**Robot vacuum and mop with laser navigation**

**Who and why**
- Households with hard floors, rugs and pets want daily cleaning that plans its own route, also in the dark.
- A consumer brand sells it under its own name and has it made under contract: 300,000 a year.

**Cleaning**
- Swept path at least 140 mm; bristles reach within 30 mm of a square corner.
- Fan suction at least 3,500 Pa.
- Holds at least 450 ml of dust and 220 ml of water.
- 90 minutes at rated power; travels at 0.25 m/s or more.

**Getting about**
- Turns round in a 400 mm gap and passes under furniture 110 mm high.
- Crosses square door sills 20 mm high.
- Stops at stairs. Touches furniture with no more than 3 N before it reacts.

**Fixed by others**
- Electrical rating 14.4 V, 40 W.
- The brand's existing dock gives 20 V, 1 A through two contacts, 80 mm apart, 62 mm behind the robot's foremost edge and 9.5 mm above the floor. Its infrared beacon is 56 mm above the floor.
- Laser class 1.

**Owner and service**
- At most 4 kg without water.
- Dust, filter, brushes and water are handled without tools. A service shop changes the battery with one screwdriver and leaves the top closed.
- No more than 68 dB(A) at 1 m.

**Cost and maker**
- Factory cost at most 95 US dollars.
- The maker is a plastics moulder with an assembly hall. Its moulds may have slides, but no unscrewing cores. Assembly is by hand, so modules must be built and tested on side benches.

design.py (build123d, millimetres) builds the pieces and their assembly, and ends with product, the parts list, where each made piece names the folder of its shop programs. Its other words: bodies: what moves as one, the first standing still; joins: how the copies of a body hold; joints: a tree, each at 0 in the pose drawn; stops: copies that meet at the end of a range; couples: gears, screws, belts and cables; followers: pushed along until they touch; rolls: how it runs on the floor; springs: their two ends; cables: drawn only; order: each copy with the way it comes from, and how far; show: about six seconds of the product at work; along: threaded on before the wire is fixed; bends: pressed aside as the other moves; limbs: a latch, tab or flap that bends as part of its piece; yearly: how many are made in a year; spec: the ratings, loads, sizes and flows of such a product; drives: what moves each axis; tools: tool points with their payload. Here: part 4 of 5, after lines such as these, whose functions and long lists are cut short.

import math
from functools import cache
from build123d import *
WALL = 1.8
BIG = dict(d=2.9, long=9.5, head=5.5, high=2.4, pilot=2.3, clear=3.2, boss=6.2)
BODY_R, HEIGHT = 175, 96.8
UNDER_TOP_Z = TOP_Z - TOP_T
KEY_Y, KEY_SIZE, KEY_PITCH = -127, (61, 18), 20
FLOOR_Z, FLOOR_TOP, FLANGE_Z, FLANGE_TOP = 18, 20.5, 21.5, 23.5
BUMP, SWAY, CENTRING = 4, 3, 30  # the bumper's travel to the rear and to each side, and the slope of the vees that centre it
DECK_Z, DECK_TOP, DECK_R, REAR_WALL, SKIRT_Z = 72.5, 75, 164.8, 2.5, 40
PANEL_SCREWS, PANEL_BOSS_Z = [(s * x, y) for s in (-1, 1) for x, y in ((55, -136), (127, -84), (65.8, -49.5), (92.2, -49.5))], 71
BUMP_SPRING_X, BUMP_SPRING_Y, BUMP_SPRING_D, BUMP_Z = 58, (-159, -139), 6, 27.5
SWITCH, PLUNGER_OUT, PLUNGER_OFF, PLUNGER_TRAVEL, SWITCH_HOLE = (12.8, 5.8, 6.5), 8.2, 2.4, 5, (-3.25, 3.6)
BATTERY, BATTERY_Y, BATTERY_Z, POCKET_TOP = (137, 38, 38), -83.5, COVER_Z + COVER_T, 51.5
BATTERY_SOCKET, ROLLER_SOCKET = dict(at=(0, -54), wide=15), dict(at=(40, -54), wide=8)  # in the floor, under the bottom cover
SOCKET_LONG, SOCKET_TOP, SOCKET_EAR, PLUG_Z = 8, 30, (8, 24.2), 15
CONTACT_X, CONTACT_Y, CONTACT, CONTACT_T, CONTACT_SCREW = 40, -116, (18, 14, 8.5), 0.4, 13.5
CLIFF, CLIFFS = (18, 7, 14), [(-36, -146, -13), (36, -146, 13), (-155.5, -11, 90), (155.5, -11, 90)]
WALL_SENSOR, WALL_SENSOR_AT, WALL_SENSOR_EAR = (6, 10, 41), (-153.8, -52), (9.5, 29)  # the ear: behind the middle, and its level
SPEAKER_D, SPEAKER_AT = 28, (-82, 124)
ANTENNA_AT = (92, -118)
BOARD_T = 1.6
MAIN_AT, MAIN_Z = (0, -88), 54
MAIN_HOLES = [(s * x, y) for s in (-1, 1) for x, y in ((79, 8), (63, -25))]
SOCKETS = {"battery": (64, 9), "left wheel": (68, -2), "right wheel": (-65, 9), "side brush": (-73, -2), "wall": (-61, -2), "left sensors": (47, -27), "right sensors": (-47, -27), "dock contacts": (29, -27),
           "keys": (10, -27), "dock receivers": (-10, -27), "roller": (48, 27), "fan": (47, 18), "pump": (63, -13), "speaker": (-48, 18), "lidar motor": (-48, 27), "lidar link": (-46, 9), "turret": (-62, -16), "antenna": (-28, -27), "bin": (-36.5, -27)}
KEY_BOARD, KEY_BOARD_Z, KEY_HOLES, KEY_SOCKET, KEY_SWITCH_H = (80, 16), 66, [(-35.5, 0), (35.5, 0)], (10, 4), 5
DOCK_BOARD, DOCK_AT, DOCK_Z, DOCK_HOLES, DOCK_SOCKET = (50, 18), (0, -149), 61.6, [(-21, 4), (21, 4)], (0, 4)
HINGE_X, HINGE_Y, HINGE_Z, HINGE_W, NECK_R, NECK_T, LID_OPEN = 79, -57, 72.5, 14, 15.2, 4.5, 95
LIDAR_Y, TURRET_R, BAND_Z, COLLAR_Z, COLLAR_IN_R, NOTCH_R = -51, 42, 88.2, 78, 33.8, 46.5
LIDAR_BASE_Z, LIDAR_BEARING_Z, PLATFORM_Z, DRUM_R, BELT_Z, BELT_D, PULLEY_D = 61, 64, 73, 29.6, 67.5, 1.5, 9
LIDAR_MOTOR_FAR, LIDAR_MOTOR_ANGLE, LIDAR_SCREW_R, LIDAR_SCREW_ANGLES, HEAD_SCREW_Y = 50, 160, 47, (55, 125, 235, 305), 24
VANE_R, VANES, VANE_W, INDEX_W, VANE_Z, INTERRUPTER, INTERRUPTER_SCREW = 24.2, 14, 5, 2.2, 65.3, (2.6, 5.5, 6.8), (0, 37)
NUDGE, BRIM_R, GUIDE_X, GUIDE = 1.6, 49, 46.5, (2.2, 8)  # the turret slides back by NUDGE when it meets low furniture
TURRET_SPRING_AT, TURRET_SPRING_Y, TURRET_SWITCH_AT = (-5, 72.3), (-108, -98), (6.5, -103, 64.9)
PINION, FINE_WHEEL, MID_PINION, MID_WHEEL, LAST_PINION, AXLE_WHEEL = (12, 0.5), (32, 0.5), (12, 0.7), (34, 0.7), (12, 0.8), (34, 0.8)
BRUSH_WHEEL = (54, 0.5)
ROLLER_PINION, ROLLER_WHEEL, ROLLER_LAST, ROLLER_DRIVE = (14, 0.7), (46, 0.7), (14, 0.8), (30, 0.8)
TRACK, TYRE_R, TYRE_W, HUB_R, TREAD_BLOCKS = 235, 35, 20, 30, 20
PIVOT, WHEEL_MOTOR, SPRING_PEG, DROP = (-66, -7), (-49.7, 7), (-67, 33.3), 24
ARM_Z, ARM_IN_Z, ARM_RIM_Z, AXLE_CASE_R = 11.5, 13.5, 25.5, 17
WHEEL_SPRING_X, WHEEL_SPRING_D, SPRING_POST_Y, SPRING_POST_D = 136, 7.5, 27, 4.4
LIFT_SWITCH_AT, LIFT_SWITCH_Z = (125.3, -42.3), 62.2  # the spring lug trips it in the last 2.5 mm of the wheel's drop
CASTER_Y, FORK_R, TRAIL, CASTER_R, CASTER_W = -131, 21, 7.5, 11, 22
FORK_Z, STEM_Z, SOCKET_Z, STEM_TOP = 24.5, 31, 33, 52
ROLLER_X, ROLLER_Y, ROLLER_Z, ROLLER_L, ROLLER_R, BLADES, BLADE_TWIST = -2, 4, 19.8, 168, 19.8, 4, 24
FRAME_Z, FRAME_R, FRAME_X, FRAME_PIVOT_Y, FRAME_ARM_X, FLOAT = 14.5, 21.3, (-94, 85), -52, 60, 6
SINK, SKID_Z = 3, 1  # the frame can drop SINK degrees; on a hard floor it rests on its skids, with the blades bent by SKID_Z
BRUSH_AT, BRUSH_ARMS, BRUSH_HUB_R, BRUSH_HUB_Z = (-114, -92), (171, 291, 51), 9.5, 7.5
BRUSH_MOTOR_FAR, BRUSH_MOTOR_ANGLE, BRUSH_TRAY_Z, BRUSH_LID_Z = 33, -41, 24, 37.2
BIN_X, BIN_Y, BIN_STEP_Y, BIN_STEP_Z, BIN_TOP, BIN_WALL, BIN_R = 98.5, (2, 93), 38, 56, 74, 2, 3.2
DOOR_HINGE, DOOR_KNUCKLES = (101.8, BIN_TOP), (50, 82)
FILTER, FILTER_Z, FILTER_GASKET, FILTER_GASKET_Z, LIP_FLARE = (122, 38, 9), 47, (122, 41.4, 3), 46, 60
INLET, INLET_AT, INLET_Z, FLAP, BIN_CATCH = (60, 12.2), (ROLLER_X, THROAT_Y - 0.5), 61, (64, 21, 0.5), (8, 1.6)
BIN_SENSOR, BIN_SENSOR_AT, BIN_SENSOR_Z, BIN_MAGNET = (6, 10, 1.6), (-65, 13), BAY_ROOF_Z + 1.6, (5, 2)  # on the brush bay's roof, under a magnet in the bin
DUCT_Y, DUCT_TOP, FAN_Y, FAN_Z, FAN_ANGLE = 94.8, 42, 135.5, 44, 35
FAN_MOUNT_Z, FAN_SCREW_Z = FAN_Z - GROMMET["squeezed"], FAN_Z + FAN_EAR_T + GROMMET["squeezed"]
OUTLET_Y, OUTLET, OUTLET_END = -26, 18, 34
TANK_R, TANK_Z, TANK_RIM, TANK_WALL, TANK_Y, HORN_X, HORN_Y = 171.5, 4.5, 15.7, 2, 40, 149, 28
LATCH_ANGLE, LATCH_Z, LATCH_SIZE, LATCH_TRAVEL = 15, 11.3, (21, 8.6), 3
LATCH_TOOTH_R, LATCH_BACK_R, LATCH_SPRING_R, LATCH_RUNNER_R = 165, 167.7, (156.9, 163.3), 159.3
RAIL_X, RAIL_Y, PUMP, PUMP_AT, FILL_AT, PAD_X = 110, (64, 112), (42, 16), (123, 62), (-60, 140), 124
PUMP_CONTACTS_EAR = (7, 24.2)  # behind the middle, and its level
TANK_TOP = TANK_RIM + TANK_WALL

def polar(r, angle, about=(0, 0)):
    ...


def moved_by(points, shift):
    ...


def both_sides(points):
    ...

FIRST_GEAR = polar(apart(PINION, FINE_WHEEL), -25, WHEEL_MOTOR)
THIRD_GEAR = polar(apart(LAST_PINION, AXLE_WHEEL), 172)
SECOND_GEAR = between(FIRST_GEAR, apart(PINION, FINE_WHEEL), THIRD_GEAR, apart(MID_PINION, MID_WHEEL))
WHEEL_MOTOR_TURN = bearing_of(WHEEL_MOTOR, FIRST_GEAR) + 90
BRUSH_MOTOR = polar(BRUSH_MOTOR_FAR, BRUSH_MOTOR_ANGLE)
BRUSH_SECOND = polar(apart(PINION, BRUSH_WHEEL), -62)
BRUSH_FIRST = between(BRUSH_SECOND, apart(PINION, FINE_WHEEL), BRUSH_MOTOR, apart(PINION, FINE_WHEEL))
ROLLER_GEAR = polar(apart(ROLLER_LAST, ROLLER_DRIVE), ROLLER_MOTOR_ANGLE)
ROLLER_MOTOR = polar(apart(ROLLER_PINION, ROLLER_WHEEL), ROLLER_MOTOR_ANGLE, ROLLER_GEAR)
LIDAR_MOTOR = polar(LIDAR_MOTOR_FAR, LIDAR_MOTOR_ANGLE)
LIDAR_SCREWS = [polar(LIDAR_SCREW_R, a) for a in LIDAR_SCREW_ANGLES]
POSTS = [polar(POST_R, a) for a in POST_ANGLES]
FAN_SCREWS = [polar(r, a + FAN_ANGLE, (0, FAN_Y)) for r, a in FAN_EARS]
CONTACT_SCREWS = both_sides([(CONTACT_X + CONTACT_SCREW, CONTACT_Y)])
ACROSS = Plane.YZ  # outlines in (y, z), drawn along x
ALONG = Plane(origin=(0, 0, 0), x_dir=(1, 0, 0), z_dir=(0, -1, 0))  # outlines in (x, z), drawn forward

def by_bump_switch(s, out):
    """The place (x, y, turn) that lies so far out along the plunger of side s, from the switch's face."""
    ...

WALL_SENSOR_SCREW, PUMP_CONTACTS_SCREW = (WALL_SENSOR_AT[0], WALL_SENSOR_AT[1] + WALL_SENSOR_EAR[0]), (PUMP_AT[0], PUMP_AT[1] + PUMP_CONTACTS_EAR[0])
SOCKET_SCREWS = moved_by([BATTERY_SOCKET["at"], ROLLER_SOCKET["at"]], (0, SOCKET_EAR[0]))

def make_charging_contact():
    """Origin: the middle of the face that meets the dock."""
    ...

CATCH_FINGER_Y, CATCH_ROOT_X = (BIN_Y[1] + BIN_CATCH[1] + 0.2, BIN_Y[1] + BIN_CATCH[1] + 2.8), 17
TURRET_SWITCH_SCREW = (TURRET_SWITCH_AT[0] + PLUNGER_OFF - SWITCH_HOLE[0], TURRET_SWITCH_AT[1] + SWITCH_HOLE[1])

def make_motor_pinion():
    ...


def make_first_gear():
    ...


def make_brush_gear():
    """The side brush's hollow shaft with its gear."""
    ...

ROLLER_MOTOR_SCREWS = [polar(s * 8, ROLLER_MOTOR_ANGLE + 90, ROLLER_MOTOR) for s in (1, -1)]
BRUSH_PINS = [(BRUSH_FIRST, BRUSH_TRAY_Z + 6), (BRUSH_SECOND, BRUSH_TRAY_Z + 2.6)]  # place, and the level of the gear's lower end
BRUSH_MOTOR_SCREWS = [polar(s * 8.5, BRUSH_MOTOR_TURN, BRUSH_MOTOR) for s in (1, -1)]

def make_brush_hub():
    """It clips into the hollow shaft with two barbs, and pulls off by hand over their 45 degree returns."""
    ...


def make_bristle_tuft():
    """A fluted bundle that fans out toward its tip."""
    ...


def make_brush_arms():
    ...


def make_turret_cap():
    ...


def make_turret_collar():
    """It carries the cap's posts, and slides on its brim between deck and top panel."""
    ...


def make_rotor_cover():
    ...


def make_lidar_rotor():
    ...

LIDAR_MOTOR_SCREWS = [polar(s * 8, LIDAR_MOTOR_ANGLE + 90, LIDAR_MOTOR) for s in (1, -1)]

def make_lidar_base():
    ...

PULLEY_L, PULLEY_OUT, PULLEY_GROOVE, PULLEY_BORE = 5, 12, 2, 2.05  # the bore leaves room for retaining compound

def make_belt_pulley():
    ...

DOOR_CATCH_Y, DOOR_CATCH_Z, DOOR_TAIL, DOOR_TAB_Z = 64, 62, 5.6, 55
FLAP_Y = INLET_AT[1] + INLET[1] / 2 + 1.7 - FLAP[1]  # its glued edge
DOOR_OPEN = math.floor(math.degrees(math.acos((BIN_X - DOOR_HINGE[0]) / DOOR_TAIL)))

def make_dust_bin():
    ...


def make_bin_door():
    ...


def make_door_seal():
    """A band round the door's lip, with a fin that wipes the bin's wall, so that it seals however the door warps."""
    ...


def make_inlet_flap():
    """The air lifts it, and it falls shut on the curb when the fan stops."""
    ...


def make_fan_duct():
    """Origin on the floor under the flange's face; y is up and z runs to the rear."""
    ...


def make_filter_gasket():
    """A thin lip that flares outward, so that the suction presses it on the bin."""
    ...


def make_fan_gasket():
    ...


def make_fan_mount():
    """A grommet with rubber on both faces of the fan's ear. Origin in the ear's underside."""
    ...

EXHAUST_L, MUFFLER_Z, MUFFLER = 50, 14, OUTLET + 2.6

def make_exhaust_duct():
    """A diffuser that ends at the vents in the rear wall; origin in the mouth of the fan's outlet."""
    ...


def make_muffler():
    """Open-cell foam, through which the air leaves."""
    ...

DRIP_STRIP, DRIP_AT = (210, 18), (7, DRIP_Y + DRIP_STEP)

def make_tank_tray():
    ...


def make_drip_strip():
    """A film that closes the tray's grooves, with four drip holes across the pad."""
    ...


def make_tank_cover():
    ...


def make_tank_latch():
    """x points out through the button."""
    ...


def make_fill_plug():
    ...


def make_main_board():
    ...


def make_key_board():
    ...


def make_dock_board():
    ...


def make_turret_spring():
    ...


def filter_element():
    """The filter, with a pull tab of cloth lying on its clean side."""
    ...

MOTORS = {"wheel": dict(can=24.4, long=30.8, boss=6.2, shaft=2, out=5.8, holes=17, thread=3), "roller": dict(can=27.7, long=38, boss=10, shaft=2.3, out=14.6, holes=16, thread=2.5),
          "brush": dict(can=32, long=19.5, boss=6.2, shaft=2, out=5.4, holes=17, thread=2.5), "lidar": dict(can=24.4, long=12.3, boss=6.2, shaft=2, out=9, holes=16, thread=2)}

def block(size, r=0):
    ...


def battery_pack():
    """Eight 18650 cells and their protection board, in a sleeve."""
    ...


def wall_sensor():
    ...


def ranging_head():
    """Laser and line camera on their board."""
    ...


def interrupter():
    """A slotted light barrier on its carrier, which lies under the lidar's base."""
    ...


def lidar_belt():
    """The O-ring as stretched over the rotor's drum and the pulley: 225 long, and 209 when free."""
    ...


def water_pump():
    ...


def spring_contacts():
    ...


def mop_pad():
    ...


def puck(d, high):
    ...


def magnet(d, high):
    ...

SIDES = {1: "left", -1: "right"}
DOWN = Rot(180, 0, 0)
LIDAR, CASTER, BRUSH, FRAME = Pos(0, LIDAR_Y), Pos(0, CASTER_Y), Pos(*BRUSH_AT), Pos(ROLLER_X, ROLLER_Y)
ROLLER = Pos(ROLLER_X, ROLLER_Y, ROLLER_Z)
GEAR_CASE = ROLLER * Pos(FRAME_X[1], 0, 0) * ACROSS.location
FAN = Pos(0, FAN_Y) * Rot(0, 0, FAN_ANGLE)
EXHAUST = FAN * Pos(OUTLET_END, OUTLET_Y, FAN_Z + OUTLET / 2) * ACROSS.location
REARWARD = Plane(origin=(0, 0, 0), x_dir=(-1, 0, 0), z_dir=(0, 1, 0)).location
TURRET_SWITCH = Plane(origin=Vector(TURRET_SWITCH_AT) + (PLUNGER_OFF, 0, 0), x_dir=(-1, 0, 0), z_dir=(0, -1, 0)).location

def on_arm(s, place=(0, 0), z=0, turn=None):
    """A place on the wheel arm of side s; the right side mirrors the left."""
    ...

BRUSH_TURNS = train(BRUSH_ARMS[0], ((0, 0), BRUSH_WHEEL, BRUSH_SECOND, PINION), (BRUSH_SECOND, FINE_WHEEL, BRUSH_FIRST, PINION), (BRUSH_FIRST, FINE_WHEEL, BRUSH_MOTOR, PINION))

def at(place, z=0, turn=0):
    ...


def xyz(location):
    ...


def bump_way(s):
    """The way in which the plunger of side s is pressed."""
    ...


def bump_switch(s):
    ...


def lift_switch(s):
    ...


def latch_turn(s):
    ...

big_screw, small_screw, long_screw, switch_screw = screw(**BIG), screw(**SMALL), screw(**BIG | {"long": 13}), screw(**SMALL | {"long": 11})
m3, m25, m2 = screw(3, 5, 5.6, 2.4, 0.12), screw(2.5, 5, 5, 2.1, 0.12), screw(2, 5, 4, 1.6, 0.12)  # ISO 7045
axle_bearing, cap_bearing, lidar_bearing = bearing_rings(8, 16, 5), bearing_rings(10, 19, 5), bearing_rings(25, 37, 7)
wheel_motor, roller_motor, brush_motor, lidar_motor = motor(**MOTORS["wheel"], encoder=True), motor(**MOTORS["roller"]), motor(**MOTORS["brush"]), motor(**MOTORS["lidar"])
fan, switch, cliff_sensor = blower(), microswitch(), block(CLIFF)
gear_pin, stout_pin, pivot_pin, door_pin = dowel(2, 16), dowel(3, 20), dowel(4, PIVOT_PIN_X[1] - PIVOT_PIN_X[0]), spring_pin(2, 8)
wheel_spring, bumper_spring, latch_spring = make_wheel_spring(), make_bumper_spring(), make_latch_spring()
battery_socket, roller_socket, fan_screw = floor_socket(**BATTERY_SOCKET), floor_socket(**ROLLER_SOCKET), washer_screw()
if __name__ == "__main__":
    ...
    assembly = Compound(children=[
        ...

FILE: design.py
        BRUSH * at(BRUSH_MOTOR, BRUSH_LID_Z - 0.5, BRUSH_TURNS[3]) * DOWN * make_motor_pinion(),  # Motor pinion-3
        *[BRUSH * at(p, level + 6.6, turn) * DOWN * make_first_gear() for (p, level), turn in zip(BRUSH_PINS, BRUSH_TURNS[2:0:-1])],  # First gear
        *[BRUSH * at(p, BRUSH_TRAY_Z - 2) * gear_pin for p, _ in BRUSH_PINS],  # Gear pin
        BRUSH * Rot(0, 0, BRUSH_ARMS[0]) * make_brush_gear(),  # Brush gear-1
        BRUSH * Rot(0, 0, BRUSH_ARMS[0]) * make_brush_hub(),  # Brush hub-1
        BRUSH * Rot(0, 0, BRUSH_ARMS[0]) * make_brush_arms(),  # Brush arms-1
        *[BRUSH * Rot(0, 0, a) * make_bristle_tuft() for a in BRUSH_ARMS],  # Bristle tuft
        LIDAR * make_turret_cap(),  # Turret cap-1
        LIDAR * make_turret_collar(),  # Turret collar-1
        Pos(TURRET_SPRING_AT[0], TURRET_SPRING_Y[0], TURRET_SPRING_AT[1]) * REARWARD * make_turret_spring(),  # Turret spring-1
        TURRET_SWITCH * switch[0],  # Turret switch-1
        TURRET_SWITCH * switch[1],  # Turret switch plunger-1
        at(TURRET_SWITCH_SCREW, TURRET_SWITCH_AT[2] - SWITCH[1] / 2) * DOWN * switch_screw,  # Turret switch screw-1
        *[LIDAR * at(p, COLLAR_Z - 2) * DOWN * small_screw for p in POSTS],  # Turret screw
        LIDAR * make_lidar_base(),  # Lidar base-1
        *[LIDAR * at(p, LIDAR_BASE_Z) * DOWN * big_screw for p in LIDAR_SCREWS],  # Lidar screw
        LIDAR * Pos(0, 0, LIDAR_BEARING_Z) * lidar_bearing[0],  # Lidar bearing inner ring-1
        LIDAR * Pos(0, 0, LIDAR_BEARING_Z) * lidar_bearing[1],  # Lidar bearing outer ring-1
        LIDAR * Pos(0, 0, LIDAR_BASE_Z + 2) * puck(20, 9),  # Lidar link-1
        LIDAR * interrupter(),  # Lidar encoder-1
        LIDAR * at(INTERRUPTER_SCREW, LIDAR_BASE_Z - 1.2) * DOWN * small_screw,  # Encoder screw-1
        LIDAR * make_lidar_rotor(),  # Lidar rotor-1
        LIDAR * ranging_head(),  # Ranging head-1
        *[LIDAR * at(p, LIDAR_BEARING_Z + 7) * DOWN * m2 for p in both_sides([(HEAD_SCREW_Y, 0)])],  # Head screw
        LIDAR * make_rotor_cover(),  # Rotor cover-1
        LIDAR * at(LIDAR_MOTOR, LIDAR_BASE_Z, LIDAR_MOTOR_ANGLE + 90) * lidar_motor[0],  # Lidar motor-1
        LIDAR * at(LIDAR_MOTOR, LIDAR_BASE_Z) * lidar_motor[1],  # Lidar motor rotor-1
        *[LIDAR * at(p, LIDAR_BASE_Z + 2) * m2 for p in LIDAR_MOTOR_SCREWS],  # Lidar motor screw
        LIDAR * at(LIDAR_MOTOR, BELT_Z - PULLEY_L / 2) * make_belt_pulley(),  # Belt pulley-1
        LIDAR * Pos(0, 0, BELT_Z) * lidar_belt(),  # Lidar belt-1
        Location() * make_dust_bin(),  # Dust bin-1
        Location() * make_bin_door(),  # Bin door-1
        Location() * make_door_seal(),  # Door seal-1
        Pos(INLET_AT[0], FLAP_Y + FLAP[1] / 2, INLET_Z) * make_inlet_flap(),  # Inlet flap-1
        *[Pos(DOOR_HINGE[0], y - 4 + s, DOOR_HINGE[1]) * REARWARD * door_pin for y, s in zip(DOOR_KNUCKLES, (1, -1))],  # Door pin
        Pos(0, BIN_Y[1] - 0.4, FILTER_Z) * ALONG.location * filter_element(),  # Filter-1
        at(BIN_SENSOR_AT, BIN_STEP_Z) * magnet(*BIN_MAGNET),  # Bin magnet-1
        at(BIN_SENSOR_AT, BIN_SENSOR_Z) * block(BIN_SENSOR),  # Bin sensor-1
        Pos(0, DUCT_Y) * REARWARD * make_fan_duct(),  # Fan duct-1
        Pos(0, DUCT_Y, FILTER_GASKET_Z) * ALONG.location * make_filter_gasket(),  # Filter gasket-1
        Pos(0, FAN_Y, DUCT_TOP - 0.3) * make_fan_gasket(),  # Fan gasket-1
        *[at(p, FAN_Z) * make_fan_mount() for p in FAN_SCREWS],  # Fan mount
        FAN * fan[0],  # Fan-1
        FAN * fan[1],  # Fan impeller-1
        *[at(p, FAN_SCREW_Z) * fan_screw for p in FAN_SCREWS],  # Fan screw
        EXHAUST * make_exhaust_duct(),  # Exhaust duct-1
        EXHAUST * Pos(0, 0, MUFFLER_Z) * make_muffler(),  # Muffler-1
        Location() * make_tank_tray(),  # Tank tray-1
        Location() * make_tank_cover(),  # Tank cover-1
        at(DRIP_AT, TANK_Z) * make_drip_strip(),  # Drip strip-1
        *[latch_turn(s) * make_tank_latch() for s in SIDES],  # Tank latch
        *[latch_turn(s) * Pos(LATCH_SPRING_R[0], 0, LATCH_Z) * ACROSS.location * latch_spring for s in SIDES],  # Latch spring
        at(FILL_AT, TANK_TOP - 1.2) * make_fill_plug(),  # Fill plug-1
        at(PUMP_AT) * water_pump(),  # Water pump-1
        Location() * mop_pad(),  # Mop pad-1
        at(PUMP_AT) * spring_contacts(),  # Pump contacts-1
        Pos(0, BATTERY_Y, BATTERY_Z) * battery_pack(),  # Battery-1
        at(BATTERY_SOCKET["at"]) * battery_socket[0],  # Battery socket-1
        at(BATTERY_SOCKET["at"]) * battery_socket[1],  # Battery plug-1
        at(ROLLER_SOCKET["at"]) * roller_socket[0],  # Roller socket-1
        at(ROLLER_SOCKET["at"]) * roller_socket[1],  # Roller plug-1
        *[at(p, SOCKET_EAR[1] + WALL) * small_screw for p in SOCKET_SCREWS],  # Socket screw
        *[at((s * CONTACT_X, CONTACT_Y), FLOOR_Z - CONTACT[2], 90 - 90 * s) * make_charging_contact() for s in SIDES],  # Charging contact
        *[at(p, FLOOR_Z - CONTACT_T) * DOWN * small_screw for p in CONTACT_SCREWS],  # Contact screw
        at(MAIN_AT, MAIN_Z) * make_main_board(),  # Main board-1
        *[at(p, MAIN_Z + BOARD_T) * big_screw for p in moved_by(MAIN_HOLES, MAIN_AT)],  # Board screw
        Pos(0, KEY_Y, KEY_BOARD_Z) * make_key_board(),  # Key board-1
        *[at(p, KEY_BOARD_Z) * DOWN * small_screw for p in moved_by(KEY_HOLES, (0, KEY_Y))],  # Key board screw
        at(DOCK_AT, DOCK_Z) * Rot(0, 180, 0) * make_dock_board(),  # Dock board-1
        *[at(p, DOCK_Z - BOARD_T) * DOWN * small_screw for p in moved_by(DOCK_HOLES, DOCK_AT)],  # Dock board screw
        *[at(p, FLOOR_TOP, p[2]) * cliff_sensor for p in CLIFFS],  # Cliff sensor
        at(WALL_SENSOR_AT, FLANGE_TOP) * wall_sensor(),  # Wall sensor-1
        *[at(p, ear[1] + WALL) * small_screw for p, ear in ((WALL_SENSOR_SCREW, WALL_SENSOR_EAR), (PUMP_CONTACTS_SCREW, PUMP_CONTACTS_EAR))],  # Ear screw
        at(SPEAKER_AT, FLOOR_TOP) * puck(SPEAKER_D, 5.5),  # Speaker-1
        at(ANTENNA_AT, DECK_Z - 0.6, 38) * block((30, 8, 0.6)),  # Antenna-1
    ])


def copies(name, *numbers):
    """copies("Pin", 3) is Pin-1 to Pin-3; copies("Pin", 2, 3) starts at Pin-2."""
    return [f"{name}-{k}" for k in range(numbers[0] if len(numbers) > 1 else 1, numbers[-1] + 1)]


def made(name, material, finish, **more):
    return {name: {"folder": name.lower().replace(" ", "_"), "material": material, "finish": finish, **more}}


def bought(names, what, finish=None, grams=None, material=None, **more):
    facts = {key: value for key, value in dict(finish=finish, material=material).items() if value}
    names = [names] if isinstance(names, str) else names
    weights = grams if isinstance(grams, tuple) else [grams] * len(names)
    return {name: {"bought": what, **facts, **({"grams": g} if g else {}), **(more if k == 0 or grams is None else {})} for k, (name, g) in enumerate(zip(names, weights))}


def tapped(d, z0, z1, x):
    return [{"male": False, "d": d, "pitch": {2: 0.4, 2.5: 0.45, 3: 0.5}[d], "from": [s * x, 0, z0], "to": [s * x, 0, z1]} for s in (1, -1)]


def motor_threads(kind):
    return tapped(MOTORS[kind]["thread"], 0, -4, MOTORS[kind]["holes"] / 2)


def hinge(name, on, place, axis, **more):
    return {"name": name, "type": "hinge", "on": on, "moves": name, "at": xyz(place), "axis": list(axis), **more}


def slide(name, on, place, axis, travel, **more):
    return {"name": name, "type": "slide", "on": on, "moves": name, "at": xyz(place), "axis": list(axis), "range": list(travel), **more}


def geared(follows, drive, its_gear, driving_gear, its_copy, driving_copy):
    return {"follows": follows, "drive": drive, "ratio": -driving_gear[0] / its_gear[0], "between": [its_copy, driving_copy]}


def put(what, way=None, travel=None, **more):
    return {"put": [what] if isinstance(what, str) else what, **({"from": list(way), "travel": travel} if way else {}), **more}


def lead(d, colours, socket, *points, aside=0):
    """A lead that rises from a socket of the main board, so far aside from its middle."""
    x, y = moved_by([SOCKETS[socket]], MAIN_AT)[0]
    return loom(d, colours, Z, (x + aside, y, MAIN_Z + BOARD_T), *points)


def loom(d, colours, heading, *points):
    """The cores of a lead, side by side; a point is (x, y, z) on the chassis, or (body, (x, y, z))."""
    way = [("chassis", Vector(p)) if len(p) == 3 else (p[0], Vector(*p[1])) for p in points]
    heads = [Vector(heading)] + [((b[1] - a[1]).normalized() + (c[1] - b[1]).normalized()).normalized() for a, b, c in zip(way, way[1:], way[2:])] + [(way[-1][1] - way[-2][1]).normalized()]
    sides, cores = [Vector(Y if heading == X else X)], colours.split()
    for head in heads[1:]:
        sides.append((sides[-1] - head * sides[-1].dot(head)).normalized())
    return [{"d": d, "finish": f"{colour} plastic",
             "through": [[body, [round(v, 1) for v in spot + side * (k - (len(cores) - 1) / 2) * (d + 0.1)], [round(v, 2) for v in head]] for (body, spot), head, side in zip(way, heads, sides)]} for k, colour in enumerate(cores)]


X, Y, Z, BACK_X, FRONT, BELOW = (1, 0, 0), (0, 1, 0), (0, 0, 1), (-1, 0, 0), (0, -1, 0), (0, 0, -1)
SATIN, GLOSS, BLACK, GEAR_WHITE = "#3a3a3c plastic", "#3c3c42 plastic", "#1e1e20 plastic", "#e8e6dc plastic"
POM = "acetal (POM)"
CATCH_BEND, FLAP_OPEN = 4, 44
FLOAT_AT, BIN_MIDDLE = Pos(ROLLER_X, FRAME_PIVOT_Y, FRAME_Z), Pos(0, sum(BIN_Y) / 2, FILTER_Z)


def wheel_module(s):
    """Bodies, joins, joints and the order of assembly of one drive wheel."""
    side, n = SIDES[s], 1 if s > 0 else 2
    arm, cover, housing = (f"{side.capitalize()} {part}-1" for part in ("wheel arm", "arm cover", "wheel housing"))
    one = lambda name: f"{name}-{n}"
    pins, arm_screws, motor_screws = copies("Gear pin", 2 * n - 1, 2 * n) + [one("Stout gear pin")], copies("Arm screw", 3 * n - 2, 3 * n), copies("Wheel motor screw", 2 * n - 1, 2 * n)
    out, inward = (s, 0, 0), (-s, 0, 0)
    gears = [("first gear", FIRST_GEAR), ("second gear", SECOND_GEAR), ("third gear", THIRD_GEAR)]
    return {
        "bodies": {f"{side} arm": [arm, cover, one("Pivot pin"), one("Wheel motor"), one("Axle bearing outer ring"), *pins, *arm_screws, *motor_screws],
                   f"{side} wheel": [one(name) for name in ("Axle gear", "Wheel hub", "Tyre", "Hub screw", "Axle bearing inner ring")],
                   f"{side} motor": [one("Wheel motor rotor"), one("Motor pinion")], f"{side} lift switch": [one("Lift switch plunger")],
                   **{f"{side} {name}": [one(name.capitalize())] for name, _ in gears}},
        "joins": [*[[pin, arm, "press"] for pin in (*pins, one("Pivot pin"), one("Axle bearing outer ring"))], [one("Motor pinion"), one("Wheel motor rotor"), "press"],
                  [one("Axle gear"), one("Axle bearing inner ring"), "press"], [one("Tyre"), one("Wheel hub"), "overmould"]],
        "joints": [hinge(f"{side} arm", "chassis", on_arm(s, PIVOT, ARM_Z), BACK_X, range=[0, DROP], lifted=True, holds_by="load"),
                   hinge(f"{side} wheel", f"{side} arm", on_arm(s), X), hinge(f"{side} motor", f"{side} arm", on_arm(s, WHEEL_MOTOR, ARM_Z), X),
                   *[hinge(f"{side} {name}", f"{side} arm", on_arm(s, place, ARM_Z + 8), X) for name, place in gears],
                   slide(f"{side} lift switch", "chassis", lift_switch(s) * Pos(PLUNGER_OFF, 0, 0), Y, (0, PLUNGER_TRAVEL))],
        "stops": [{"joint": f"{side} arm", "at": end, "between": [arm, housing]} for end in (0, DROP)],
        "couples": [geared(f"{side} third gear", f"{side} wheel", LAST_PINION, AXLE_WHEEL, one("Third gear"), one("Axle gear")),
                    geared(f"{side} second gear", f"{side} third gear", MID_PINION, MID_WHEEL, one("Second gear"), one("Third gear")),
                    geared(f"{side} first gear", f"{side} second gear", PINION, FINE_WHEEL, one("First gear"), one("Second gear")),
                    geared(f"{side} motor", f"{side} first gear", PINION, FINE_WHEEL, one("Motor pinion"), one("First gear"))],
        "followers": [{"joint": f"{side} lift switch", "between": [one("Lift switch plunger"), arm], "toward": -1}],
        "springs": [{"copy": one("Wheel spring"), "from": [f"{side} arm", [s * WHEEL_SPRING_X, SPRING_PEG[0] + SPRING_POST_D / 2, TYRE_R + SPRING_PEG[1]]], "to": ["chassis", [s * WHEEL_SPRING_X, SPRING_POST_Y - SPRING_POST_D / 2, TYRE_R + SPRING_PEG[1]]]}],
        # 57:1 on a motor of 4 mN m running and 12 mN m at its current limit, with gears of 75%
        "drives": [{"joint": f"{side} wheel", "by": [one("Wheel motor"), one("Wheel motor rotor")], "rated": 0.17, "peak": 0.5, "speed": 490}],
        "order": [{"group": f"{side} tyred wheel", "steps": [put(one("Wheel hub")), put(one("Tyre"), in_place="poured")]},  # injected over the hub
                  {"group": f"{side} wheel module", "steps": [
                      put(arm), put([one("Axle bearing inner ring"), one("Axle bearing outer ring")], out, 30), put(pins, out, 50),
                      put([one("Wheel motor"), one("Wheel motor rotor")], inward, 30), put(motor_screws, out, 25),
                      *[put(one(name), out, 35) for name in ("Motor pinion", "Axle gear", "First gear", "Second gear", "Third gear")], put(cover, out, 15), put(arm_screws, out, 15),
                      put(f"@{side} tyred wheel", inward, 50), put(one("Hub screw"), inward, 25), put(housing, path=[[0, 0, 5], [0, -1.8, 0], [0, 0, 55]]), put(one("Pivot pin"), out, 60),
                      put([one("Lift switch"), one("Lift switch plunger")], Z, 20), put(one("Lift switch screw"), Z, 20),
                      put(one("Wheel spring"), Z, 15)]},  # it is stretched and hooked over its two posts
                  put(f"@{side} wheel module", Z, 90), put(copies("Housing screw", 3 * n - 2, 3 * n), Z, 60)]}


WHEELS = {key: [wheel_module(s)[key] for s in SIDES] for key in wheel_module(1)}


def of_wheels(key):
    return [entry for side in WHEELS[key] for entry in side]


def side_leads(s):
    """Leads that both sides have: wheel motor with encoder, and the loom to the lift switch, the bumper switch and two cliff sensors."""
    side = SIDES[s]
    plug = on_arm(s, WHEEL_MOTOR, ARM_Z, WHEEL_MOTOR_TURN) * Pos(0, MOTORS["wheel"]["can"] / 2 - 3.8, -MOTORS["wheel"]["long"] - 6.2)
    flip = lambda *points: [(s * x, y, z) for x, y, z in points]
    return [lead(1.2, "red black white", f"{side} wheel", *flip((76, -85, 65), (90, -74, 58), (86, -66, 44)), (f"{side} arm", xyz(plug * Pos(0, 0, -6))), (f"{side} arm", xyz(plug))),
            lead(1, "yellow black", f"{side} sensors", *flip((54, -110, 65), (92, -86, 66), (110, -66, 66), (113, -44, 66), (LIFT_SWITCH_AT[0] - SWITCH[0] / 2, LIFT_SWITCH_AT[1] + 4, 65.5))),
            lead(1, "yellow black", f"{side} sensors", *flip((52, -120, 62), (58, -127, 54), (61, -139, 47), (72, -141, 46), (80, -137.5, 42.5), (*by_bump_switch(1, -2)[:2], FLANGE_TOP + SWITCH[0]))),
            lead(1, "white black", f"{side} sensors", *flip((46, -121, 62), (43, -129, 53), (38, -143, 43), (*CLIFFS[1][:2], FLOOR_TOP + CLIFF[2]))),
            lead(1, "white black", f"{side} sensors", *flip((54, -108, 66), (96, -84, 65), (134, -77, 63.5), (143, -62, 64), (146, -36, 64), (154, -22, 56), (*CLIFFS[3][:2], FLOOR_TOP + CLIFF[2]))),
            lead(1.4, "red" if s > 0 else "black", "dock contacts", (29 + s, -121, 62), (28 + s, -126, 50), *([] if s > 0 else [(0, -118, 44)]), *flip((35, -118, 34), (CONTACT_X, CONTACT_Y, 24), (CONTACT_X, CONTACT_Y, FLOOR_Z - CONTACT[2] + CONTACT_T)))]


product = {
    "name": "Robot vacuum and mop with lidar",
    "yearly": 300000,

    "pieces": {name: facts for group in [
        made("Chassis", "PC-ABS V0", BLACK), made("Bottom cover", "PC-ABS V0", BLACK), made("Upper shell", "PC-ABS", SATIN), made("Top panel", "PC", GLOSS), made("Lid", "PC", GLOSS),
        made("Lid hinge", "PC", BLACK), made("Key strip", "TPU", "#55555a plastic"), made("Bumper", "PC-ABS", SATIN), made("Bumper strip", "ABS", "#2a2a2c plastic"),
        made("Front window", "PC", "#08080a plastic"), made("Side window", "PC", "#08080a plastic"), made("Turret cap", "PC-ABS", SATIN), made("Turret collar", "PC-ABS", SATIN), made("Rotor cover", "PC", "#b0101a plastic"),
        made("Lidar rotor", "PC", BLACK), made("Lidar base", "PC-ABS", BLACK), made("Belt pulley", "brass C360", "brass"),
        *[made(f"{side.capitalize()} {part}", "PC-ABS", BLACK) for side in SIDES.values() for part in ("wheel housing", "wheel arm", "arm cover")],
        made("Wheel hub", "PC-ABS", BLACK), made("Tyre", "TPE", "#262626 plastic"),
        *[made(name, POM, GEAR_WHITE) for name in ("Motor pinion", "Second gear", "Axle gear", "Brush gear", "Roller pinion", "Roller drive")],
        *[made(name, "PA6", "#d8cfb4 plastic") for name in ("First gear", "Third gear", "Roller gear")],
        made("Caster fork", "PC-ABS", BLACK), made("Caster roller", POM, BLACK), made("Caster stem", "cold-heading steel C10C", "zinc steel"),
        *[made(name, "PC-ABS", "#4a4a4e plastic") for name in ("Roller frame", "Roller gear case", "Roller gear cover", "Roller guard", "Roller core")],
        made("Roller blades", "TPE", "#6a6d72 plastic"), made("Roller cap", POM, "#8a8d92 plastic"), made("Floor blade", "rubber EPDM", "black rubber"), made("Bellows", "rubber EPDM", "#55585c plastic"),
        made("Brush gear case", "PC-ABS", BLACK), made("Brush motor plate", "PC-ABS", BLACK), made("Brush hub", "PA6", BLACK), made("Brush arms", "TPU", "#2c2c2e plastic"),
        made("Dust bin", "PC", "clear"), made("Bin door", "PC", "clear"), made("Fan duct", "ABS", BLACK), made("Exhaust duct", "ABS", BLACK),
        *[made(name, "foam", "#303030 plastic") for name in ("Fan gasket", "Muffler")], *[made(name, "rubber EPDM", "black rubber") for name in ("Fan mount", "Filter gasket", "Door seal", "Inlet flap")],
        made("Tank tray", "PC", "clear"), made("Tank cover", "PC", "clear"), made("Drip strip", "PC", "clear"), made("Tank latch", POM, "#9a9a9c plastic"), made("Fill plug", "silicone", "#8a8d92 plastic"),
        made("Charging contact", "brass C260", "nickel"), *[made(f"{name} spring", "spring steel", "steel") for name in ("Wheel", "Bumper", "Turret")], made("Latch spring", "stainless steel 304", "stainless steel"),
        *[made(f"{name} board", "FR4", "green") for name in ("Main", "Key", "Dock")],
        bought([f"{name} screw" for name in ("Cover", "Shell", "Housing", "Hub", "Lidar", "Board")], "TAPPING 2.9x9.5"), bought("Brush drive screw", "TAPPING 2.9x13"),
        bought([f"{name} screw" for name in ("Panel", "Strip", "Arm", "Gear cover", "Gear case", "Turret", "Contact", "Key board", "Dock board", "Ear", "Socket", "Encoder")], "TAPPING 2.2x6.5"),
        bought(["Lift switch screw", "Turret switch screw"], "TAPPING 2.2x11"),
        bought("Fan screw", "washer-head screw for plastics 2.9 x 9.5, head 9", "zinc steel", threads=[{"male": True, "d": BIG["d"], "pitch": -1.1, "from": [0, 0, 0], "to": [0, 0, -BIG["long"]]}]),
        # The machine screws are bought with a locking patch on the thread
        bought("Wheel motor screw", "ISO7045 M3x5"), bought(["Roller motor screw", "Brush motor screw"], "ISO7045 M2.5x5"), bought(["Lidar motor screw", "Head screw"], "ISO7045 M2x5"),
        bought("Gear pin", "ISO2338 2x16"), bought("Stout gear pin", "ISO2338 3x20"), bought("Roller gear pin", "ISO2338 3x16"), bought("Pivot pin", "ISO2338 4x55"),
        bought("Caster ring", "split grip ring for a 5 mm caster stem", "steel", material="spring steel", flexible=True),
        bought("Caster axle", "grooved pin 3 x 32, grooved at one end", "steel"),
        bought("Door pin", "light-duty coiled spring pin 2 x 8 to ISO 8751", "stainless steel", material="stainless spring steel 301"),
        *[bought([f"{name} bearing inner ring", f"{name} bearing outer ring"], f"BEARING {size}") for name, size in (("Axle", 688), ("Cap", 6800), ("Lidar", 6805))],
        bought(["Wheel motor", "Wheel motor rotor"], "brushed DC motor 370, 12 V 2 W 4700 rpm, with knurled shaft, magnet disc and Hall encoder", "steel", (38, 16), threads=motor_threads("wheel")),
        bought(["Roller motor", "Roller motor rotor"], "brushed DC motor 385, 14.4 V 8 W 9000 rpm, with knurled shaft", "steel", (56, 24), threads=motor_threads("roller")),
        bought(["Brush motor", "Brush motor rotor"], "brushed DC motor 500, 12 V 1 W 6400 rpm, with knurled shaft", "steel", (33, 12), threads=motor_threads("brush")),
        bought(["Lidar motor", "Lidar motor rotor"], "brushed DC motor 300, 5 V 0.3 W 1800 rpm", "steel", (16, 6), threads=motor_threads("lidar")),
        bought(["Fan", "Fan impeller"], "brushless fan motor 14.4 V 25 W with centrifugal impeller, 4000 Pa, driver and speed signal", BLACK, (105, 30), "PBT-GF30"),
        *[bought([f"{name} switch", f"{name} switch plunger"], "plunger microswitch 30 V 0.1 A, 5 mm of travel, trips at 1 mm with 0.3 N", BLACK, (1, 0.2), "PBT-GF30") for name in ("Bumper", "Lift", "Turret")],
        bought("Battery socket", "keyed wire-to-wire socket, 5 poles, 2 x 3 A", GEAR_WHITE, 2, "PA6"), bought("Battery plug", "keyed wire-to-wire plug, 5 poles, 2 x 3 A", GEAR_WHITE, 1, "PA6"),
        bought("Roller socket", "keyed wire-to-wire socket, 2 poles, 3 A", GEAR_WHITE, 1, "PA6"), bought("Roller plug", "keyed wire-to-wire plug, 2 poles, 3 A", GEAR_WHITE, 0.5, "PA6"),
        bought("Battery", "lithium-ion battery pack 4S2P 18650, 14.4 V 5200 mAh, with protection board, fuse and thermistor", "#2a6fd0 plastic", 410),
        bought("Ranging head", "laser triangulation head 785 nm, class 1, 5 V 1 W, fed by induction", BLACK, 38, threads=tapped(2, PLATFORM_Z, PLATFORM_Z + 5, HEAD_SCREW_Y)),
        bought("Lidar link", "induction coil with infrared data receiver, 5 V", "copper", 9), bought("Lidar encoder", "slotted photo-interrupter 3.3 V, slot 3, on a carrier", BLACK, 0.6),
        bought("Lidar belt", "O-ring 65 x 1.5 as a round belt", "black rubber", 0.5, "rubber NBR"),
        bought("Bristle tuft", "tuft of nylon bristles 0.15", "#3a3a3a plastic", 0.4, "nylon bristles"),
        bought("Filter", "pleated EPA filter 122 x 38 x 9 with a foam rim and a pull tab", "#f0f0ea plastic", 14, "foam"),  # only the rim is foam; the pleats are paper
        bought("Water pump", "metering pump 5 V 0.5 W, 0.5 to 2 ml a minute, with strainer and contact pads", GEAR_WHITE, 18),
        bought("Pump contacts", "spring contact block, two pins, 1 A", "brass", 1),
        bought("Mop pad", "microfibre mop pad with self-adhesive hook tape", "#8c9096 plastic", 32, "fabric"),
        bought("Cliff sensor", "infrared cliff sensor 3.3 V", "#202028 plastic", 3), bought("Wall sensor", "infrared wall distance sensor 3.3 V", "#202028 plastic", 4),
        bought("Bin sensor", "potted Hall switch 3.3 V, omnipolar, trips at 15 mT, open drain", BLACK, 0.3), bought("Bin magnet", "MAGNET 5x2"),
        bought("Speaker", "speaker 28 mm, 32 ohm 0.5 W", BLACK, 9), bought("Antenna", "self-adhesive antenna 2.4 GHz", BLACK, 0.5),
    ] for name, facts in group.items()},
    "bodies": {
        "chassis": ["Chassis-1"], **WHEELS["bodies"][0], **WHEELS["bodies"][1],
        "caster swivel": ["Caster fork-1", "Caster stem-1", "Caster axle-1"], "caster roller": ["Caster roller-1"],
        "roller frame": ["Roller frame-1", "Roller gear case-1", "Roller gear cover-1", "Roller motor-1", "Roller gear pin-1", "Axle bearing outer ring-3", "Roller cap-1", "Cap bearing inner ring-1", "Roller guard-1",
                         "Floor blade-1", "Bellows-1", *copies("Gear cover screw", 3), *copies("Gear case screw", 2), *copies("Roller motor screw", 2)],
        "roller": ["Roller drive-1", "Axle bearing inner ring-3", "Roller core-1", "Roller blades-1", "Cap bearing outer ring-1"], "roller gear": ["Roller gear-1"], "roller motor": ["Roller motor rotor-1", "Roller pinion-1"],
        "side brush": ["Brush gear-1", "Brush hub-1", "Brush arms-1", *copies("Bristle tuft", 3)], "brush second gear": ["First gear-4"], "brush first gear": ["First gear-3"], "brush motor": ["Brush motor rotor-1", "Motor pinion-3"],
        "lidar": ["Lidar rotor-1", "Rotor cover-1", "Ranging head-1", "Lidar bearing outer ring-1", *copies("Head screw", 2)], "lidar motor": ["Lidar motor rotor-1", "Belt pulley-1"],
        "fan": ["Fan impeller-1"], "bumper": ["Bumper-1", "Bumper strip-1", "Front window-1", "Side window-1", *copies("Strip screw", 6)],
        "left bump switch": ["Bumper switch plunger-1"], "right bump switch": ["Bumper switch plunger-2"], "lid": ["Lid-1", *copies("Lid hinge", 2)],
        "turret": ["Turret cap-1", "Turret collar-1", *copies("Turret screw", 3)], "turret switch": ["Turret switch plunger-1"],
        "bin": ["Dust bin-1", "Filter-1", "Inlet flap-1", "Bin magnet-1", *copies("Door pin", 2)], "bin door": ["Bin door-1", "Door seal-1"],
        "tank": ["Tank tray-1", "Tank cover-1", "Drip strip-1", "Fill plug-1", "Water pump-1", "Mop pad-1", *copies("Latch spring", 2)], "left latch": ["Tank latch-1"], "right latch": ["Tank latch-2"]},
    # The side brush and the roller guard are snaps that a hand undoes, and the caster pulls out with its grip ring
    "joins": [
        *of_wheels("joins"), *[[name, "Lid-1", "weld"] for name in copies("Lid hinge", 2)], ["Front window-1", "Bumper-1", "weld"], ["Side window-1", "Bumper-1", "weld"],
        *[[name, "Chassis-1", "snap"] for name in (*copies("Cliff sensor", 4), *copies("Bumper switch", 2))], ["Speaker-1", "Chassis-1", "glue"], ["Antenna-1", "Upper shell-1", "glue"],
        ["Bin sensor-1", "Chassis-1", "glue"], ["Bin magnet-1", "Dust bin-1", "glue"],
        ["Caster fork-1", "Caster stem-1", "overmould"], ["Caster axle-1", "Caster fork-1", "press"], ["Caster ring-1", "Chassis-1", "press"],
        *[[f"{name} plug-1", f"{name} socket-1", "press"] for name in ("Battery", "Roller")], ["Door seal-1", "Bin door-1", "glue"], ["Inlet flap-1", "Dust bin-1", "glue"], ["Drip strip-1", "Tank tray-1", "weld"],
        ["Roller gear pin-1", "Roller gear case-1", "press"], ["Axle bearing outer ring-3", "Roller gear case-1", "press"], ["Roller drive-1", "Axle bearing inner ring-3", "press"], ["Roller pinion-1", "Roller motor rotor-1", "press"],
        ["Roller blades-1", "Roller core-1", "overmould"], ["Cap bearing outer ring-1", "Roller core-1", "press"], ["Roller cap-1", "Cap bearing inner ring-1", "press"],
        ["Roller guard-1", "Roller frame-1", "snap"], ["Floor blade-1", "Roller guard-1", "glue"], ["Bellows-1", "Roller frame-1", "glue"],
        *[[pin, "Brush gear case-1", "press"] for pin in copies("Gear pin", 5, 6)], ["Motor pinion-3", "Brush motor rotor-1", "press"], ["Brush hub-1", "Brush gear-1", "snap"],
        *[["Brush arms-1", name, "overmould"] for name in ("Brush hub-1", *copies("Bristle tuft", 3))],
        ["Lidar bearing inner ring-1", "Lidar base-1", "press"], ["Lidar bearing outer ring-1", "Lidar rotor-1", "press"], ["Lidar link-1", "Lidar base-1", "press"], ["Rotor cover-1", "Lidar rotor-1", "weld"], ["Belt pulley-1", "Lidar motor rotor-1", "glue"],
        *[[name, "Dust bin-1", "press"] for name in ("Filter-1", *copies("Door pin", 2))], ["Filter gasket-1", "Fan duct-1", "glue"], ["Fan gasket-1", "Fan duct-1", "glue"], ["Exhaust duct-1", "Fan-1", "glue"], ["Muffler-1", "Exhaust duct-1", "glue"],
        ["Tank cover-1", "Tank tray-1", "weld"], ["Fill plug-1", "Tank cover-1", "press"], *[["Water pump-1", half, "glue"] for half in ("Tank tray-1", "Tank cover-1")],
        ["Mop pad-1", "Tank tray-1", "glue"]],  # only the hook tape is stuck on; the cloth peels off it for washing
    "joints": [
        *of_wheels("joints"),
        hinge("caster swivel", "chassis", CASTER * Pos(0, 0, SOCKET_Z + 3), Z), hinge("caster roller", "caster swivel", CASTER * Pos(0, TRAIL, CASTER_R), X),
        hinge("roller frame", "chassis", FLOAT_AT, X, range=[-SINK, FLOAT], lifted=True, holds_by="load"), hinge("roller", "roller frame", ROLLER, X),
        hinge("roller gear", "roller frame", GEAR_CASE * at(ROLLER_GEAR, 10), X), hinge("roller motor", "roller frame", GEAR_CASE * at(ROLLER_MOTOR), X),
        *[hinge(name, "chassis", BRUSH * at(place, BRUSH_TRAY_Z + 7), Z) for name, place in (("side brush", (0, 0)), ("brush second gear", BRUSH_SECOND), ("brush first gear", BRUSH_FIRST), ("brush motor", BRUSH_MOTOR))],
        hinge("lidar", "chassis", LIDAR * Pos(0, 0, BELT_Z), Z), hinge("lidar motor", "chassis", LIDAR * at(LIDAR_MOTOR, LIDAR_BASE_Z), Z), hinge("fan", "chassis", FAN * Pos(0, 0, FAN_Z + OUTLET), Z),
        slide("bumper", "chassis", Pos(0, -BODY_R, BUMP_Z), Y, (0, BUMP)),  # a push on a flank also moves it SWAY sideways, up the vees and onto that side's switch; the joint is only its way back
        slide("turret", "chassis", LIDAR * Pos(0, 0, DECK_TOP), Y, (0, NUDGE)), slide("turret switch", "chassis", Pos(TURRET_SWITCH_AT), Y, (0, PLUNGER_TRAVEL)),
        *[slide(f"{side} bump switch", "chassis", bump_switch(s) * Pos(PLUNGER_OFF, 0, 0), bump_way(s), (0, PLUNGER_TRAVEL)) for s, side in SIDES.items()],
        hinge("lid", "chassis", Pos(0, HINGE_Y, HINGE_Z), X, range=[0, LID_OPEN], holds_by="hand"),  # open, it leans past centre on its stop; short of that it falls shut
        slide("bin", "chassis", BIN_MIDDLE, Z, (0, 62), comes_out=True, after={"lid": LID_OPEN, "bin catch": CATCH_BEND}, holds_by="hand"),  # once it is past its catch
        hinge("bin door", "bin", Pos(DOOR_HINGE[0], DOOR_CATCH_Y, DOOR_HINGE[1]), Y, range=[0, DOOR_OPEN], after={"lid": LID_OPEN, "bin catch": CATCH_BEND, "bin": 62, "door latch": 5}, holds_by=["Bin door-1", "Dust bin-1"]),
        slide("tank", "chassis", Pos(0, RAIL_Y[0], FLOOR_Z), Y, (0, 140), comes_out=True, after={f"{side} latch": LATCH_TRAVEL for side in SIDES.values()}),
        *[slide(f"{side} latch", "tank", latch_turn(s) * Pos(LATCH_TOOTH_R, 0, LATCH_Z), xyz(latch_turn(s) * Pos(-1, 0, 0)), (0, LATCH_TRAVEL)) for s, side in SIDES.items()]],
    "limbs": [
        {"name": "door latch", "of": "Bin door-1", "box": [[-BIN_X - 7, DOOR_CATCH_Y - 9, DOOR_TAB_Z - 1], [-BIN_X, DOOR_CATCH_Y + 9, BIN_TOP - 0.5]], "at": [-BIN_X - 2.2, DOOR_CATCH_Y, BIN_TOP - 0.5], "axis": list(Y), "range": [0, 5]},
        {"name": "bin catch", "of": "Upper shell-1", "box": [[-BIN_CATCH[0] / 2 - 1, BIN_Y[1], DECK_Z - 1], [CATCH_ROOT_X - 0.5, CATCH_FINGER_Y[1] + 0.5, UNDER_TOP_Z]], "at": [CATCH_ROOT_X - 0.5, sum(CATCH_FINGER_Y) / 2, BIN_TOP], "axis": list(BELOW), "range": [0, CATCH_BEND]},
        {"name": "inlet flap", "of": "Inlet flap-1", "box": [[-FLAP[0], 3.5 - FLAP[1] / 2, -1], [FLAP[0], FLAP[1], 2]], "at": [INLET_AT[0], FLAP_Y + 3.5, INLET_Z + FLAP[2] / 2], "axis": list(X), "range": [0, FLAP_OPEN]}],
    "stops": [
        *of_wheels("stops"), {"joint": "roller frame", "at": -SINK, "between": ["Roller frame-1", "Bottom cover-1"]}, {"joint": "roller frame", "at": FLOAT, "between": ["Roller frame-1", "Chassis-1"]},
        *[{"joint": "bumper", "at": end, "between": ["Bumper-1", "Chassis-1"]} for end in (0, BUMP)],
        *[{"joint": "turret", "at": end, "between": ["Turret collar-1", "Upper shell-1"]} for end in (0, NUDGE)],
        {"joint": "lid", "at": 0, "between": ["Lid-1", "Upper shell-1"]}, {"joint": "lid", "at": LID_OPEN, "between": ["Lid hinge-1", "Top panel-1"]},
        {"joint": "bin", "at": 0, "between": ["Dust bin-1", "Chassis-1"]}, *[{"joint": "bin door", "at": end, "between": ["Bin door-1", "Dust bin-1"]} for end in (0, DOOR_OPEN)],
        {"joint": "tank", "at": 0, "between": ["Tank cover-1", "Chassis-1"]},
        *[{"joint": f"{side} latch", "at": end, "between": [f"Tank latch-{n}", "Tank tray-1"]} for n, side in enumerate(SIDES.values(), 1) for end in (0, LATCH_TRAVEL)]],
    "couples": [
        *of_wheels("couples"),
        geared("roller gear", "roller", ROLLER_LAST, ROLLER_DRIVE, "Roller gear-1", "Roller drive-1"), geared("roller motor", "roller gear", ROLLER_PINION, ROLLER_WHEEL, "Roller pinion-1", "Roller gear-1"),
        geared("brush second gear", "side brush", PINION, BRUSH_WHEEL, "First gear-4", "Brush gear-1"), geared("brush first gear", "brush second gear", PINION, FINE_WHEEL, "First gear-3", "First gear-4"),
        geared("brush motor", "brush first gear", PINION, FINE_WHEEL, "Motor pinion-3", "First gear-3"),
        {"follows": "lidar motor", "drive": "lidar", "between": ["Belt pulley-1", "Lidar rotor-1"], "belt": "Lidar belt-1"}],
    "followers": [*of_wheels("followers"), {"joint": "turret switch", "between": ["Turret switch plunger-1", "Turret collar-1"], "toward": -1},
                  *[{"joint": f"{side} bump switch", "between": [f"Bumper switch plunger-{n}", "Bumper-1"], "toward": -1} for n, side in enumerate(SIDES.values(), 1)]],
    "bends": [*[[seal, "Dust bin-1"] for seal in ("Bellows-1", "Filter gasket-1", "Door seal-1")], *[[tuft, "Tyre-2"] for tuft in copies("Bristle tuft", 3)]],
    "springs": [
        *of_wheels("springs"),
        {"copy": "Turret spring-1", **{end: [body, [TURRET_SPRING_AT[0], y, TURRET_SPRING_AT[1]]] for end, body, y in zip(("from", "to"), ("turret", "chassis"), TURRET_SPRING_Y)}},
        *[{"copy": f"Bumper spring-{n}", "from": ["bumper", [s * BUMP_SPRING_X, BUMP_SPRING_Y[0], BUMP_Z]], "to": ["chassis", [s * BUMP_SPRING_X, BUMP_SPRING_Y[1], BUMP_Z]]} for n, s in enumerate(SIDES, 1)],
        *[{"copy": f"Latch spring-{n}", "from": ["tank", xyz(latch_turn(s) * Pos(LATCH_SPRING_R[0], 0, LATCH_Z))], "to": [f"{SIDES[s]} latch", xyz(latch_turn(s) * Pos(LATCH_SPRING_R[1], 0, LATCH_Z))]} for n, s in enumerate(SIDES, 1)]],
    "rolls": {"along": list(FRONT), "wheels": [["left wheel", "Tyre-1"], ["right wheel", "Tyre-2"], ["caster roller", "Caster roller-1"]]},
    "drives": [
        *of_wheels("drives"),
        {"joint": "roller", "by": ["Roller motor-1", "Roller motor rotor-1"], "rated": 0.05, "peak": 0.12, "speed": 7700},  # 7:1
        {"joint": "side brush", "by": ["Brush motor-1", "Brush motor rotor-1"], "rated": 0.035, "peak": 0.09, "speed": 1200},  # 32:1
        {"joint": "lidar", "by": ["Lidar motor-1", "Lidar motor rotor-1"], "rated": 0.004, "peak": 0.012, "speed": 1860},  # 5.8:1
        {"joint": "fan", "by": ["Fan-1", "Fan impeller-1"], "rated": 0.007, "peak": 0.012, "speed": 156000}],
    "tools": [{"on": "Dust bin-1", "at": xyz(BIN_MIDDLE), "payload_kg": 0.2}, {"on": "Tank tray-1", "at": [0, 95, LATCH_Z], "payload_kg": 0.27}],
    # Rails, all on the main board:
    #   pack 14.4 V, 5 A peak, through its plug in the floor and the board's fuse; a charger chip that runs on the dock's 20 V revives a flat pack and charges at 0.9 A to 16.8 V ("dock contacts")
    #   motors 14.4 V, 4.5 A peak, behind a high-side switch; the controller opens it on any key or a lifted wheel, and so does a reset by the watchdog, within 0.3 s of a hang
    #   3.3 V 0.8 A, latched on by the middle key or the dock and off by the controller; 5 V 1 A, and the processor's 1.2 V 1.3 A and 1.5 V 0.3 A, which are off in standby
    # Loads, their drivers and their leads:
    #   wheel motors, 0.9 A peak each: two H-bridges with shunts; their Hall encoders go to timer inputs ("left wheel", "right wheel"); they brake by shorting
    #   roller 1.2 A and side brush 0.3 A: low-side switches with diodes, and shunts that show a jam ("roller", "side brush"); fan 1.8 A: its own driver, with PWM and speed ("fan")
    #   lidar motor and pump, 5 V 0.1 A each: low-side switches ("lidar motor", "pump"); ranging head 5 V 0.2 A, its data
    #   cliff sensors, bumper and lift switches: controller inputs ("left sensors", "right sensors"), as are "turret", "wall", "dock receivers" and "keys"; "speaker": class-D amplifier
    #   the bin's Hall switch, 3.3 V: a processor input with a pull-up ("bin"); without the bin, fan and brushes stay off
    # The leads of the upper shell have service loops, and are plugged in while it is held 70 above its seat
    "cables": [core for cores in (
        *side_leads(1), *side_leads(-1),
        lead(1.8, "red black white", "battery", (64, -74, 68.5), (62, -58, 62), (56, -51, 50), (30, -50, 43), (6, -53, 41), (*BATTERY_SOCKET["at"], SOCKET_TOP)),
        loom(1.8, "red black white", X, (6.5, BATTERY_SOCKET["at"][1], PLUG_Z + 1.4), (14, -56, 15.4), (24, -60.5, 14.5), (56, -60.5, 14.5), (65, -66, 14.5)),
        lead(1.4, "red black", "roller", (47, -56, 66), (44, -50, 60), (41, -53, 44), (*ROLLER_SOCKET["at"], SOCKET_TOP)),
        loom(1.4, "red black", Y, (ROLLER_SOCKET["at"][0], ROLLER_SOCKET["at"][1] + 3, PLUG_Z + 1.4), (40, -43, 15), (40, -35, 17), (40, -32, 27), ("roller frame", (39.5, -29, 39)),
             ("roller frame", xyz(GEAR_CASE * at(ROLLER_MOTOR_SCREWS[0], -MOTORS["roller"]["long"])))),
        lead(1.2, "red black", "side brush", (-77, -96, 65), (-84, -106, 65), xyz(BRUSH * at(BRUSH_MOTOR_SCREWS[0], BRUSH_LID_Z + WALL + MOTORS["brush"]["long"]))),
        lead(1, "white black", "wall", (-70, -88, 66), (-100, -80, 66), (-134, -76, 66), (-148, -62, 68), (*WALL_SENSOR_AT, FLANGE_TOP + WALL_SENSOR[2])),
        lead(1, "red black", "lidar motor", (-53, -58, 63), (-62, -53, 57), (-74, -52, 43), (-70, -47, 31), (-50, -46, 28), (-38, -46, 33), (-45, -43, 41), xyz(LIDAR * at(LIDAR_MOTOR_SCREWS[0], LIDAR_BASE_Z - MOTORS["lidar"]["long"]))),
        lead(1, "red black blue", "lidar link", (-42, -75, 62), (-36, -62, 58.5), (-30, -52, 54), (-27, -48, 37), (-18, -44, 29), (-9, -42, 36), (-3, -47, 50), (0, LIDAR_Y, LIDAR_BASE_Z + 2)),
        lead(1, "red black white", "lidar link", (-44, -76, 66), (-41, -63, 61), (-36, -52, 55), (-31, -43, 38), (-20, -36, 30), (-8, -35, 38), (-2, -31, 51), (0, LIDAR_Y + VANE_R - 2, LIDAR_BASE_Z - 1.2)),
        lead(1, "yellow black", "turret", (-64, -108, 64), (-76, -112, 68.5), (-98, -106, 68.5), (-96, -96, 69), (-62, -96, 69.5), (-32, -99, 68.5), (-14, -99, 64.5), (TURRET_SWITCH_AT[0] + PLUNGER_OFF - SWITCH[0] / 2, -99, TURRET_SWITCH_AT[2]), aside=-0.75),  # on poles 1 and 2 of three
        lead(1, "blue black", "keys", (15, -112, 63), (32, -109, 69), (62, -106, 69), (88, -106, 66), (97, -115, 63), (87, -122, 66), (60, -115, 70), (26, -113, 70.2), (13, -116, 69.5), (KEY_SOCKET[0], KEY_Y + KEY_SOCKET[1], KEY_BOARD_Z + BOARD_T + 1.4)),
        lead(1, "blue black", "dock receivers", (-12, -121, 62), (-16, -128, 54), (-24, -134, 44), (-46, -133, 46), (-53, -142, 50), (-42, -148, 52), (-22, -150, 46), (-6, -147, 46), (*moved_by([DOCK_SOCKET], DOCK_AT)[0], DOCK_Z - BOARD_T)),
        lead(1.1, "black", "antenna", (-23, -111, 61), (0, -107, 60), (22, -105, 62), (36, -102, 68.5), (80, -98, 69), (98, -103, 58), (108, -110, 57), (102, -117, 67), (*ANTENNA_AT, DECK_Z - 0.6)),
        lead(1.4, "red black yellow", "fan", (53, -74, 67), (96, -80, 68), (134, -76, 66.5), (145, -60, 67), (145, 30, 66), (150, 60, 62), (132, 88, 62), (100, 103, 64), (40, 112, 68), (14, FAN_Y - 12, FAN_Z + OUTLET + 4)),
        lead(1, "blue black", "pump", (72, -97, 65), (100, -82, 63), (134, -78, 66), (143.2, -60, 64), (143.4, 36, 64.5), (138, 48, 56), (127, 58, 40), (*PUMP_AT, PUMP_CONTACTS_EAR[1] + WALL)),
        lead(1, "red black white", "bin", (-39, -108, 64), (-52, -86, 64), (-64, -66, 65), (-66, -50, 63), (-65, -25, 60), (-65, -6, BIN_SENSOR_Z + 1.2), (BIN_SENSOR_AT[0], BIN_SENSOR_AT[1] - BIN_SENSOR[1] / 2, BIN_SENSOR_Z + BIN_SENSOR[2] / 2)),
        lead(1, "red black", "speaker", (-55, -76, 65), (-96, -80, 68), (-134, -76, 68), (-144, -60, 67), (-144, 30, 65), (-130, 62, 55), (-104, 106, 38), (*SPEAKER_AT, FLOOR_TOP + 5.5))) for core in cores],
    "order": [
        put("Chassis-1"), put([*copies("Cliff sensor", 4), "Wall sensor-1", "Bin sensor-1", "Speaker-1", "Pump contacts-1", "Battery socket-1", "Roller socket-1"], Z, 50), put([*copies("Ear screw", 2), *copies("Socket screw", 2)], Z, 50),
        *[put([f"Bumper switch-{n}", f"Bumper switch plunger-{n}"], Z, 45) for n in (1, 2)], put(copies("Charging contact", 2), BELOW, 15), put(copies("Contact screw", 2), BELOW, 20),
        {"group": "caster", "steps": [put("Caster stem-1"), put("Caster fork-1", BELOW, 10), put("Caster ring-1", Z, 10), put("Caster roller-1", BELOW, 25), put("Caster axle-1", X, 40)]},  # the fork is injected over the stem
        put("@caster", BELOW, 50),
        *of_wheels("order"),
        {"group": "brush motor", "steps": [put("Brush motor plate-1"), put(["Brush motor-1", "Brush motor rotor-1"], Z, 15), put(copies("Brush motor screw", 2), BELOW, 15), put("Motor pinion-3", BELOW, 10)]},
        {"group": "brush drive", "steps": [put("Brush gear case-1"), put(copies("Gear pin", 5, 6), Z, 20), *[put(name, Z, 35) for name in ("Brush gear-1", "First gear-4", "First gear-3", "@brush motor")]]},
        put("@brush drive", Z, 70), put(copies("Brush drive screw", 3), Z, 50),
        {"group": "duct", "steps": [put("Fan duct-1"), put("Filter gasket-1", FRONT, 10), put("Fan gasket-1", Z, 35)]}, put("@duct", Z, 60),
        {"group": "blower", "steps": [put(["Fan-1", "Fan impeller-1"]), put(copies("Fan mount", 4), Z, 10), *[put(name, (*polar(1, FAN_ANGLE), 0), 40) for name in ("Exhaust duct-1", "Muffler-1")]]}, put("@blower", Z, 40), put(copies("Fan screw", 4), Z, 40),
        put("Main board-1", Z, 25), put(copies("Board screw", 4), Z, 30),
        {"group": "door", "steps": [put("Bin door-1"), put("Door seal-1", BELOW, 25)]},
        {"group": "bin", "steps": [put("Dust bin-1"), put("Bin magnet-1", BELOW, 10), put("Filter-1", Y, 15), put("Inlet flap-1", Z, 20), put("@door", Z, 25), put("Door pin-1", FRONT, 55), put("Door pin-2", Y, 25)]}, put("@bin", Z, 60),
        {"group": "lidar head", "steps": [put("Lidar rotor-1"), put("Ranging head-1", Z, 10), put(copies("Head screw", 2), BELOW, 15), put("Rotor cover-1", Z, 25)]},
        {"group": "lidar", "steps": [put("Lidar base-1"), put(["Lidar bearing inner ring-1", "Lidar bearing outer ring-1"], Z, 12), put("Lidar link-1", Z, 12), put(["Lidar motor-1", "Lidar motor rotor-1"], BELOW, 15),
                                     put(copies("Lidar motor screw", 2), Z, 15), put("Belt pulley-1", Z, 10), put("Lidar encoder-1", BELOW, 12), put("Encoder screw-1", BELOW, 15),
                                     put("@lidar head", Z, 15), put("Lidar belt-1", in_place="wound")]},  # the belt is stretched on from above
        {"group": "lid", "steps": [put("Lid-1"), put(copies("Lid hinge", 2), BELOW, 10)]},
        {"group": "turret", "steps": [put("Turret collar-1"), put("Turret cap-1", Z, 10), put(copies("Turret screw", 3), BELOW, 25)]},
        {"group": "top", "steps": [put("Upper shell-1"), put("Turret spring-1", Z, 10), put("@turret", Z, 20), put("@lid", Z, 30), put("Key strip-1", Z, 15), put("Top panel-1", Z, 25), put(copies("Panel screw", len(PANEL_SCREWS)), BELOW, 20),
                                   put(["Turret switch-1", "Turret switch plunger-1"], BELOW, 15), put("Turret switch screw-1", BELOW, 20),
                                   put("@lidar", BELOW, 45), put(copies("Lidar screw", 4), BELOW, 20), put(["Key board-1", "Dock board-1", "Antenna-1"], BELOW, 20), put([*copies("Key board screw", 2), *copies("Dock board screw", 2)], BELOW, 20)]},
        {"group": "bumper", "steps": [put("Bumper-1"), put("Front window-1", Y, 20), put("Side window-1", X, 20), put(copies("Bumper spring", 2), Y, 20)]},
        put("@bumper", Z, 65), put("Bumper strip-1", BELOW, 25), put(copies("Strip screw", 6), BELOW, 30),
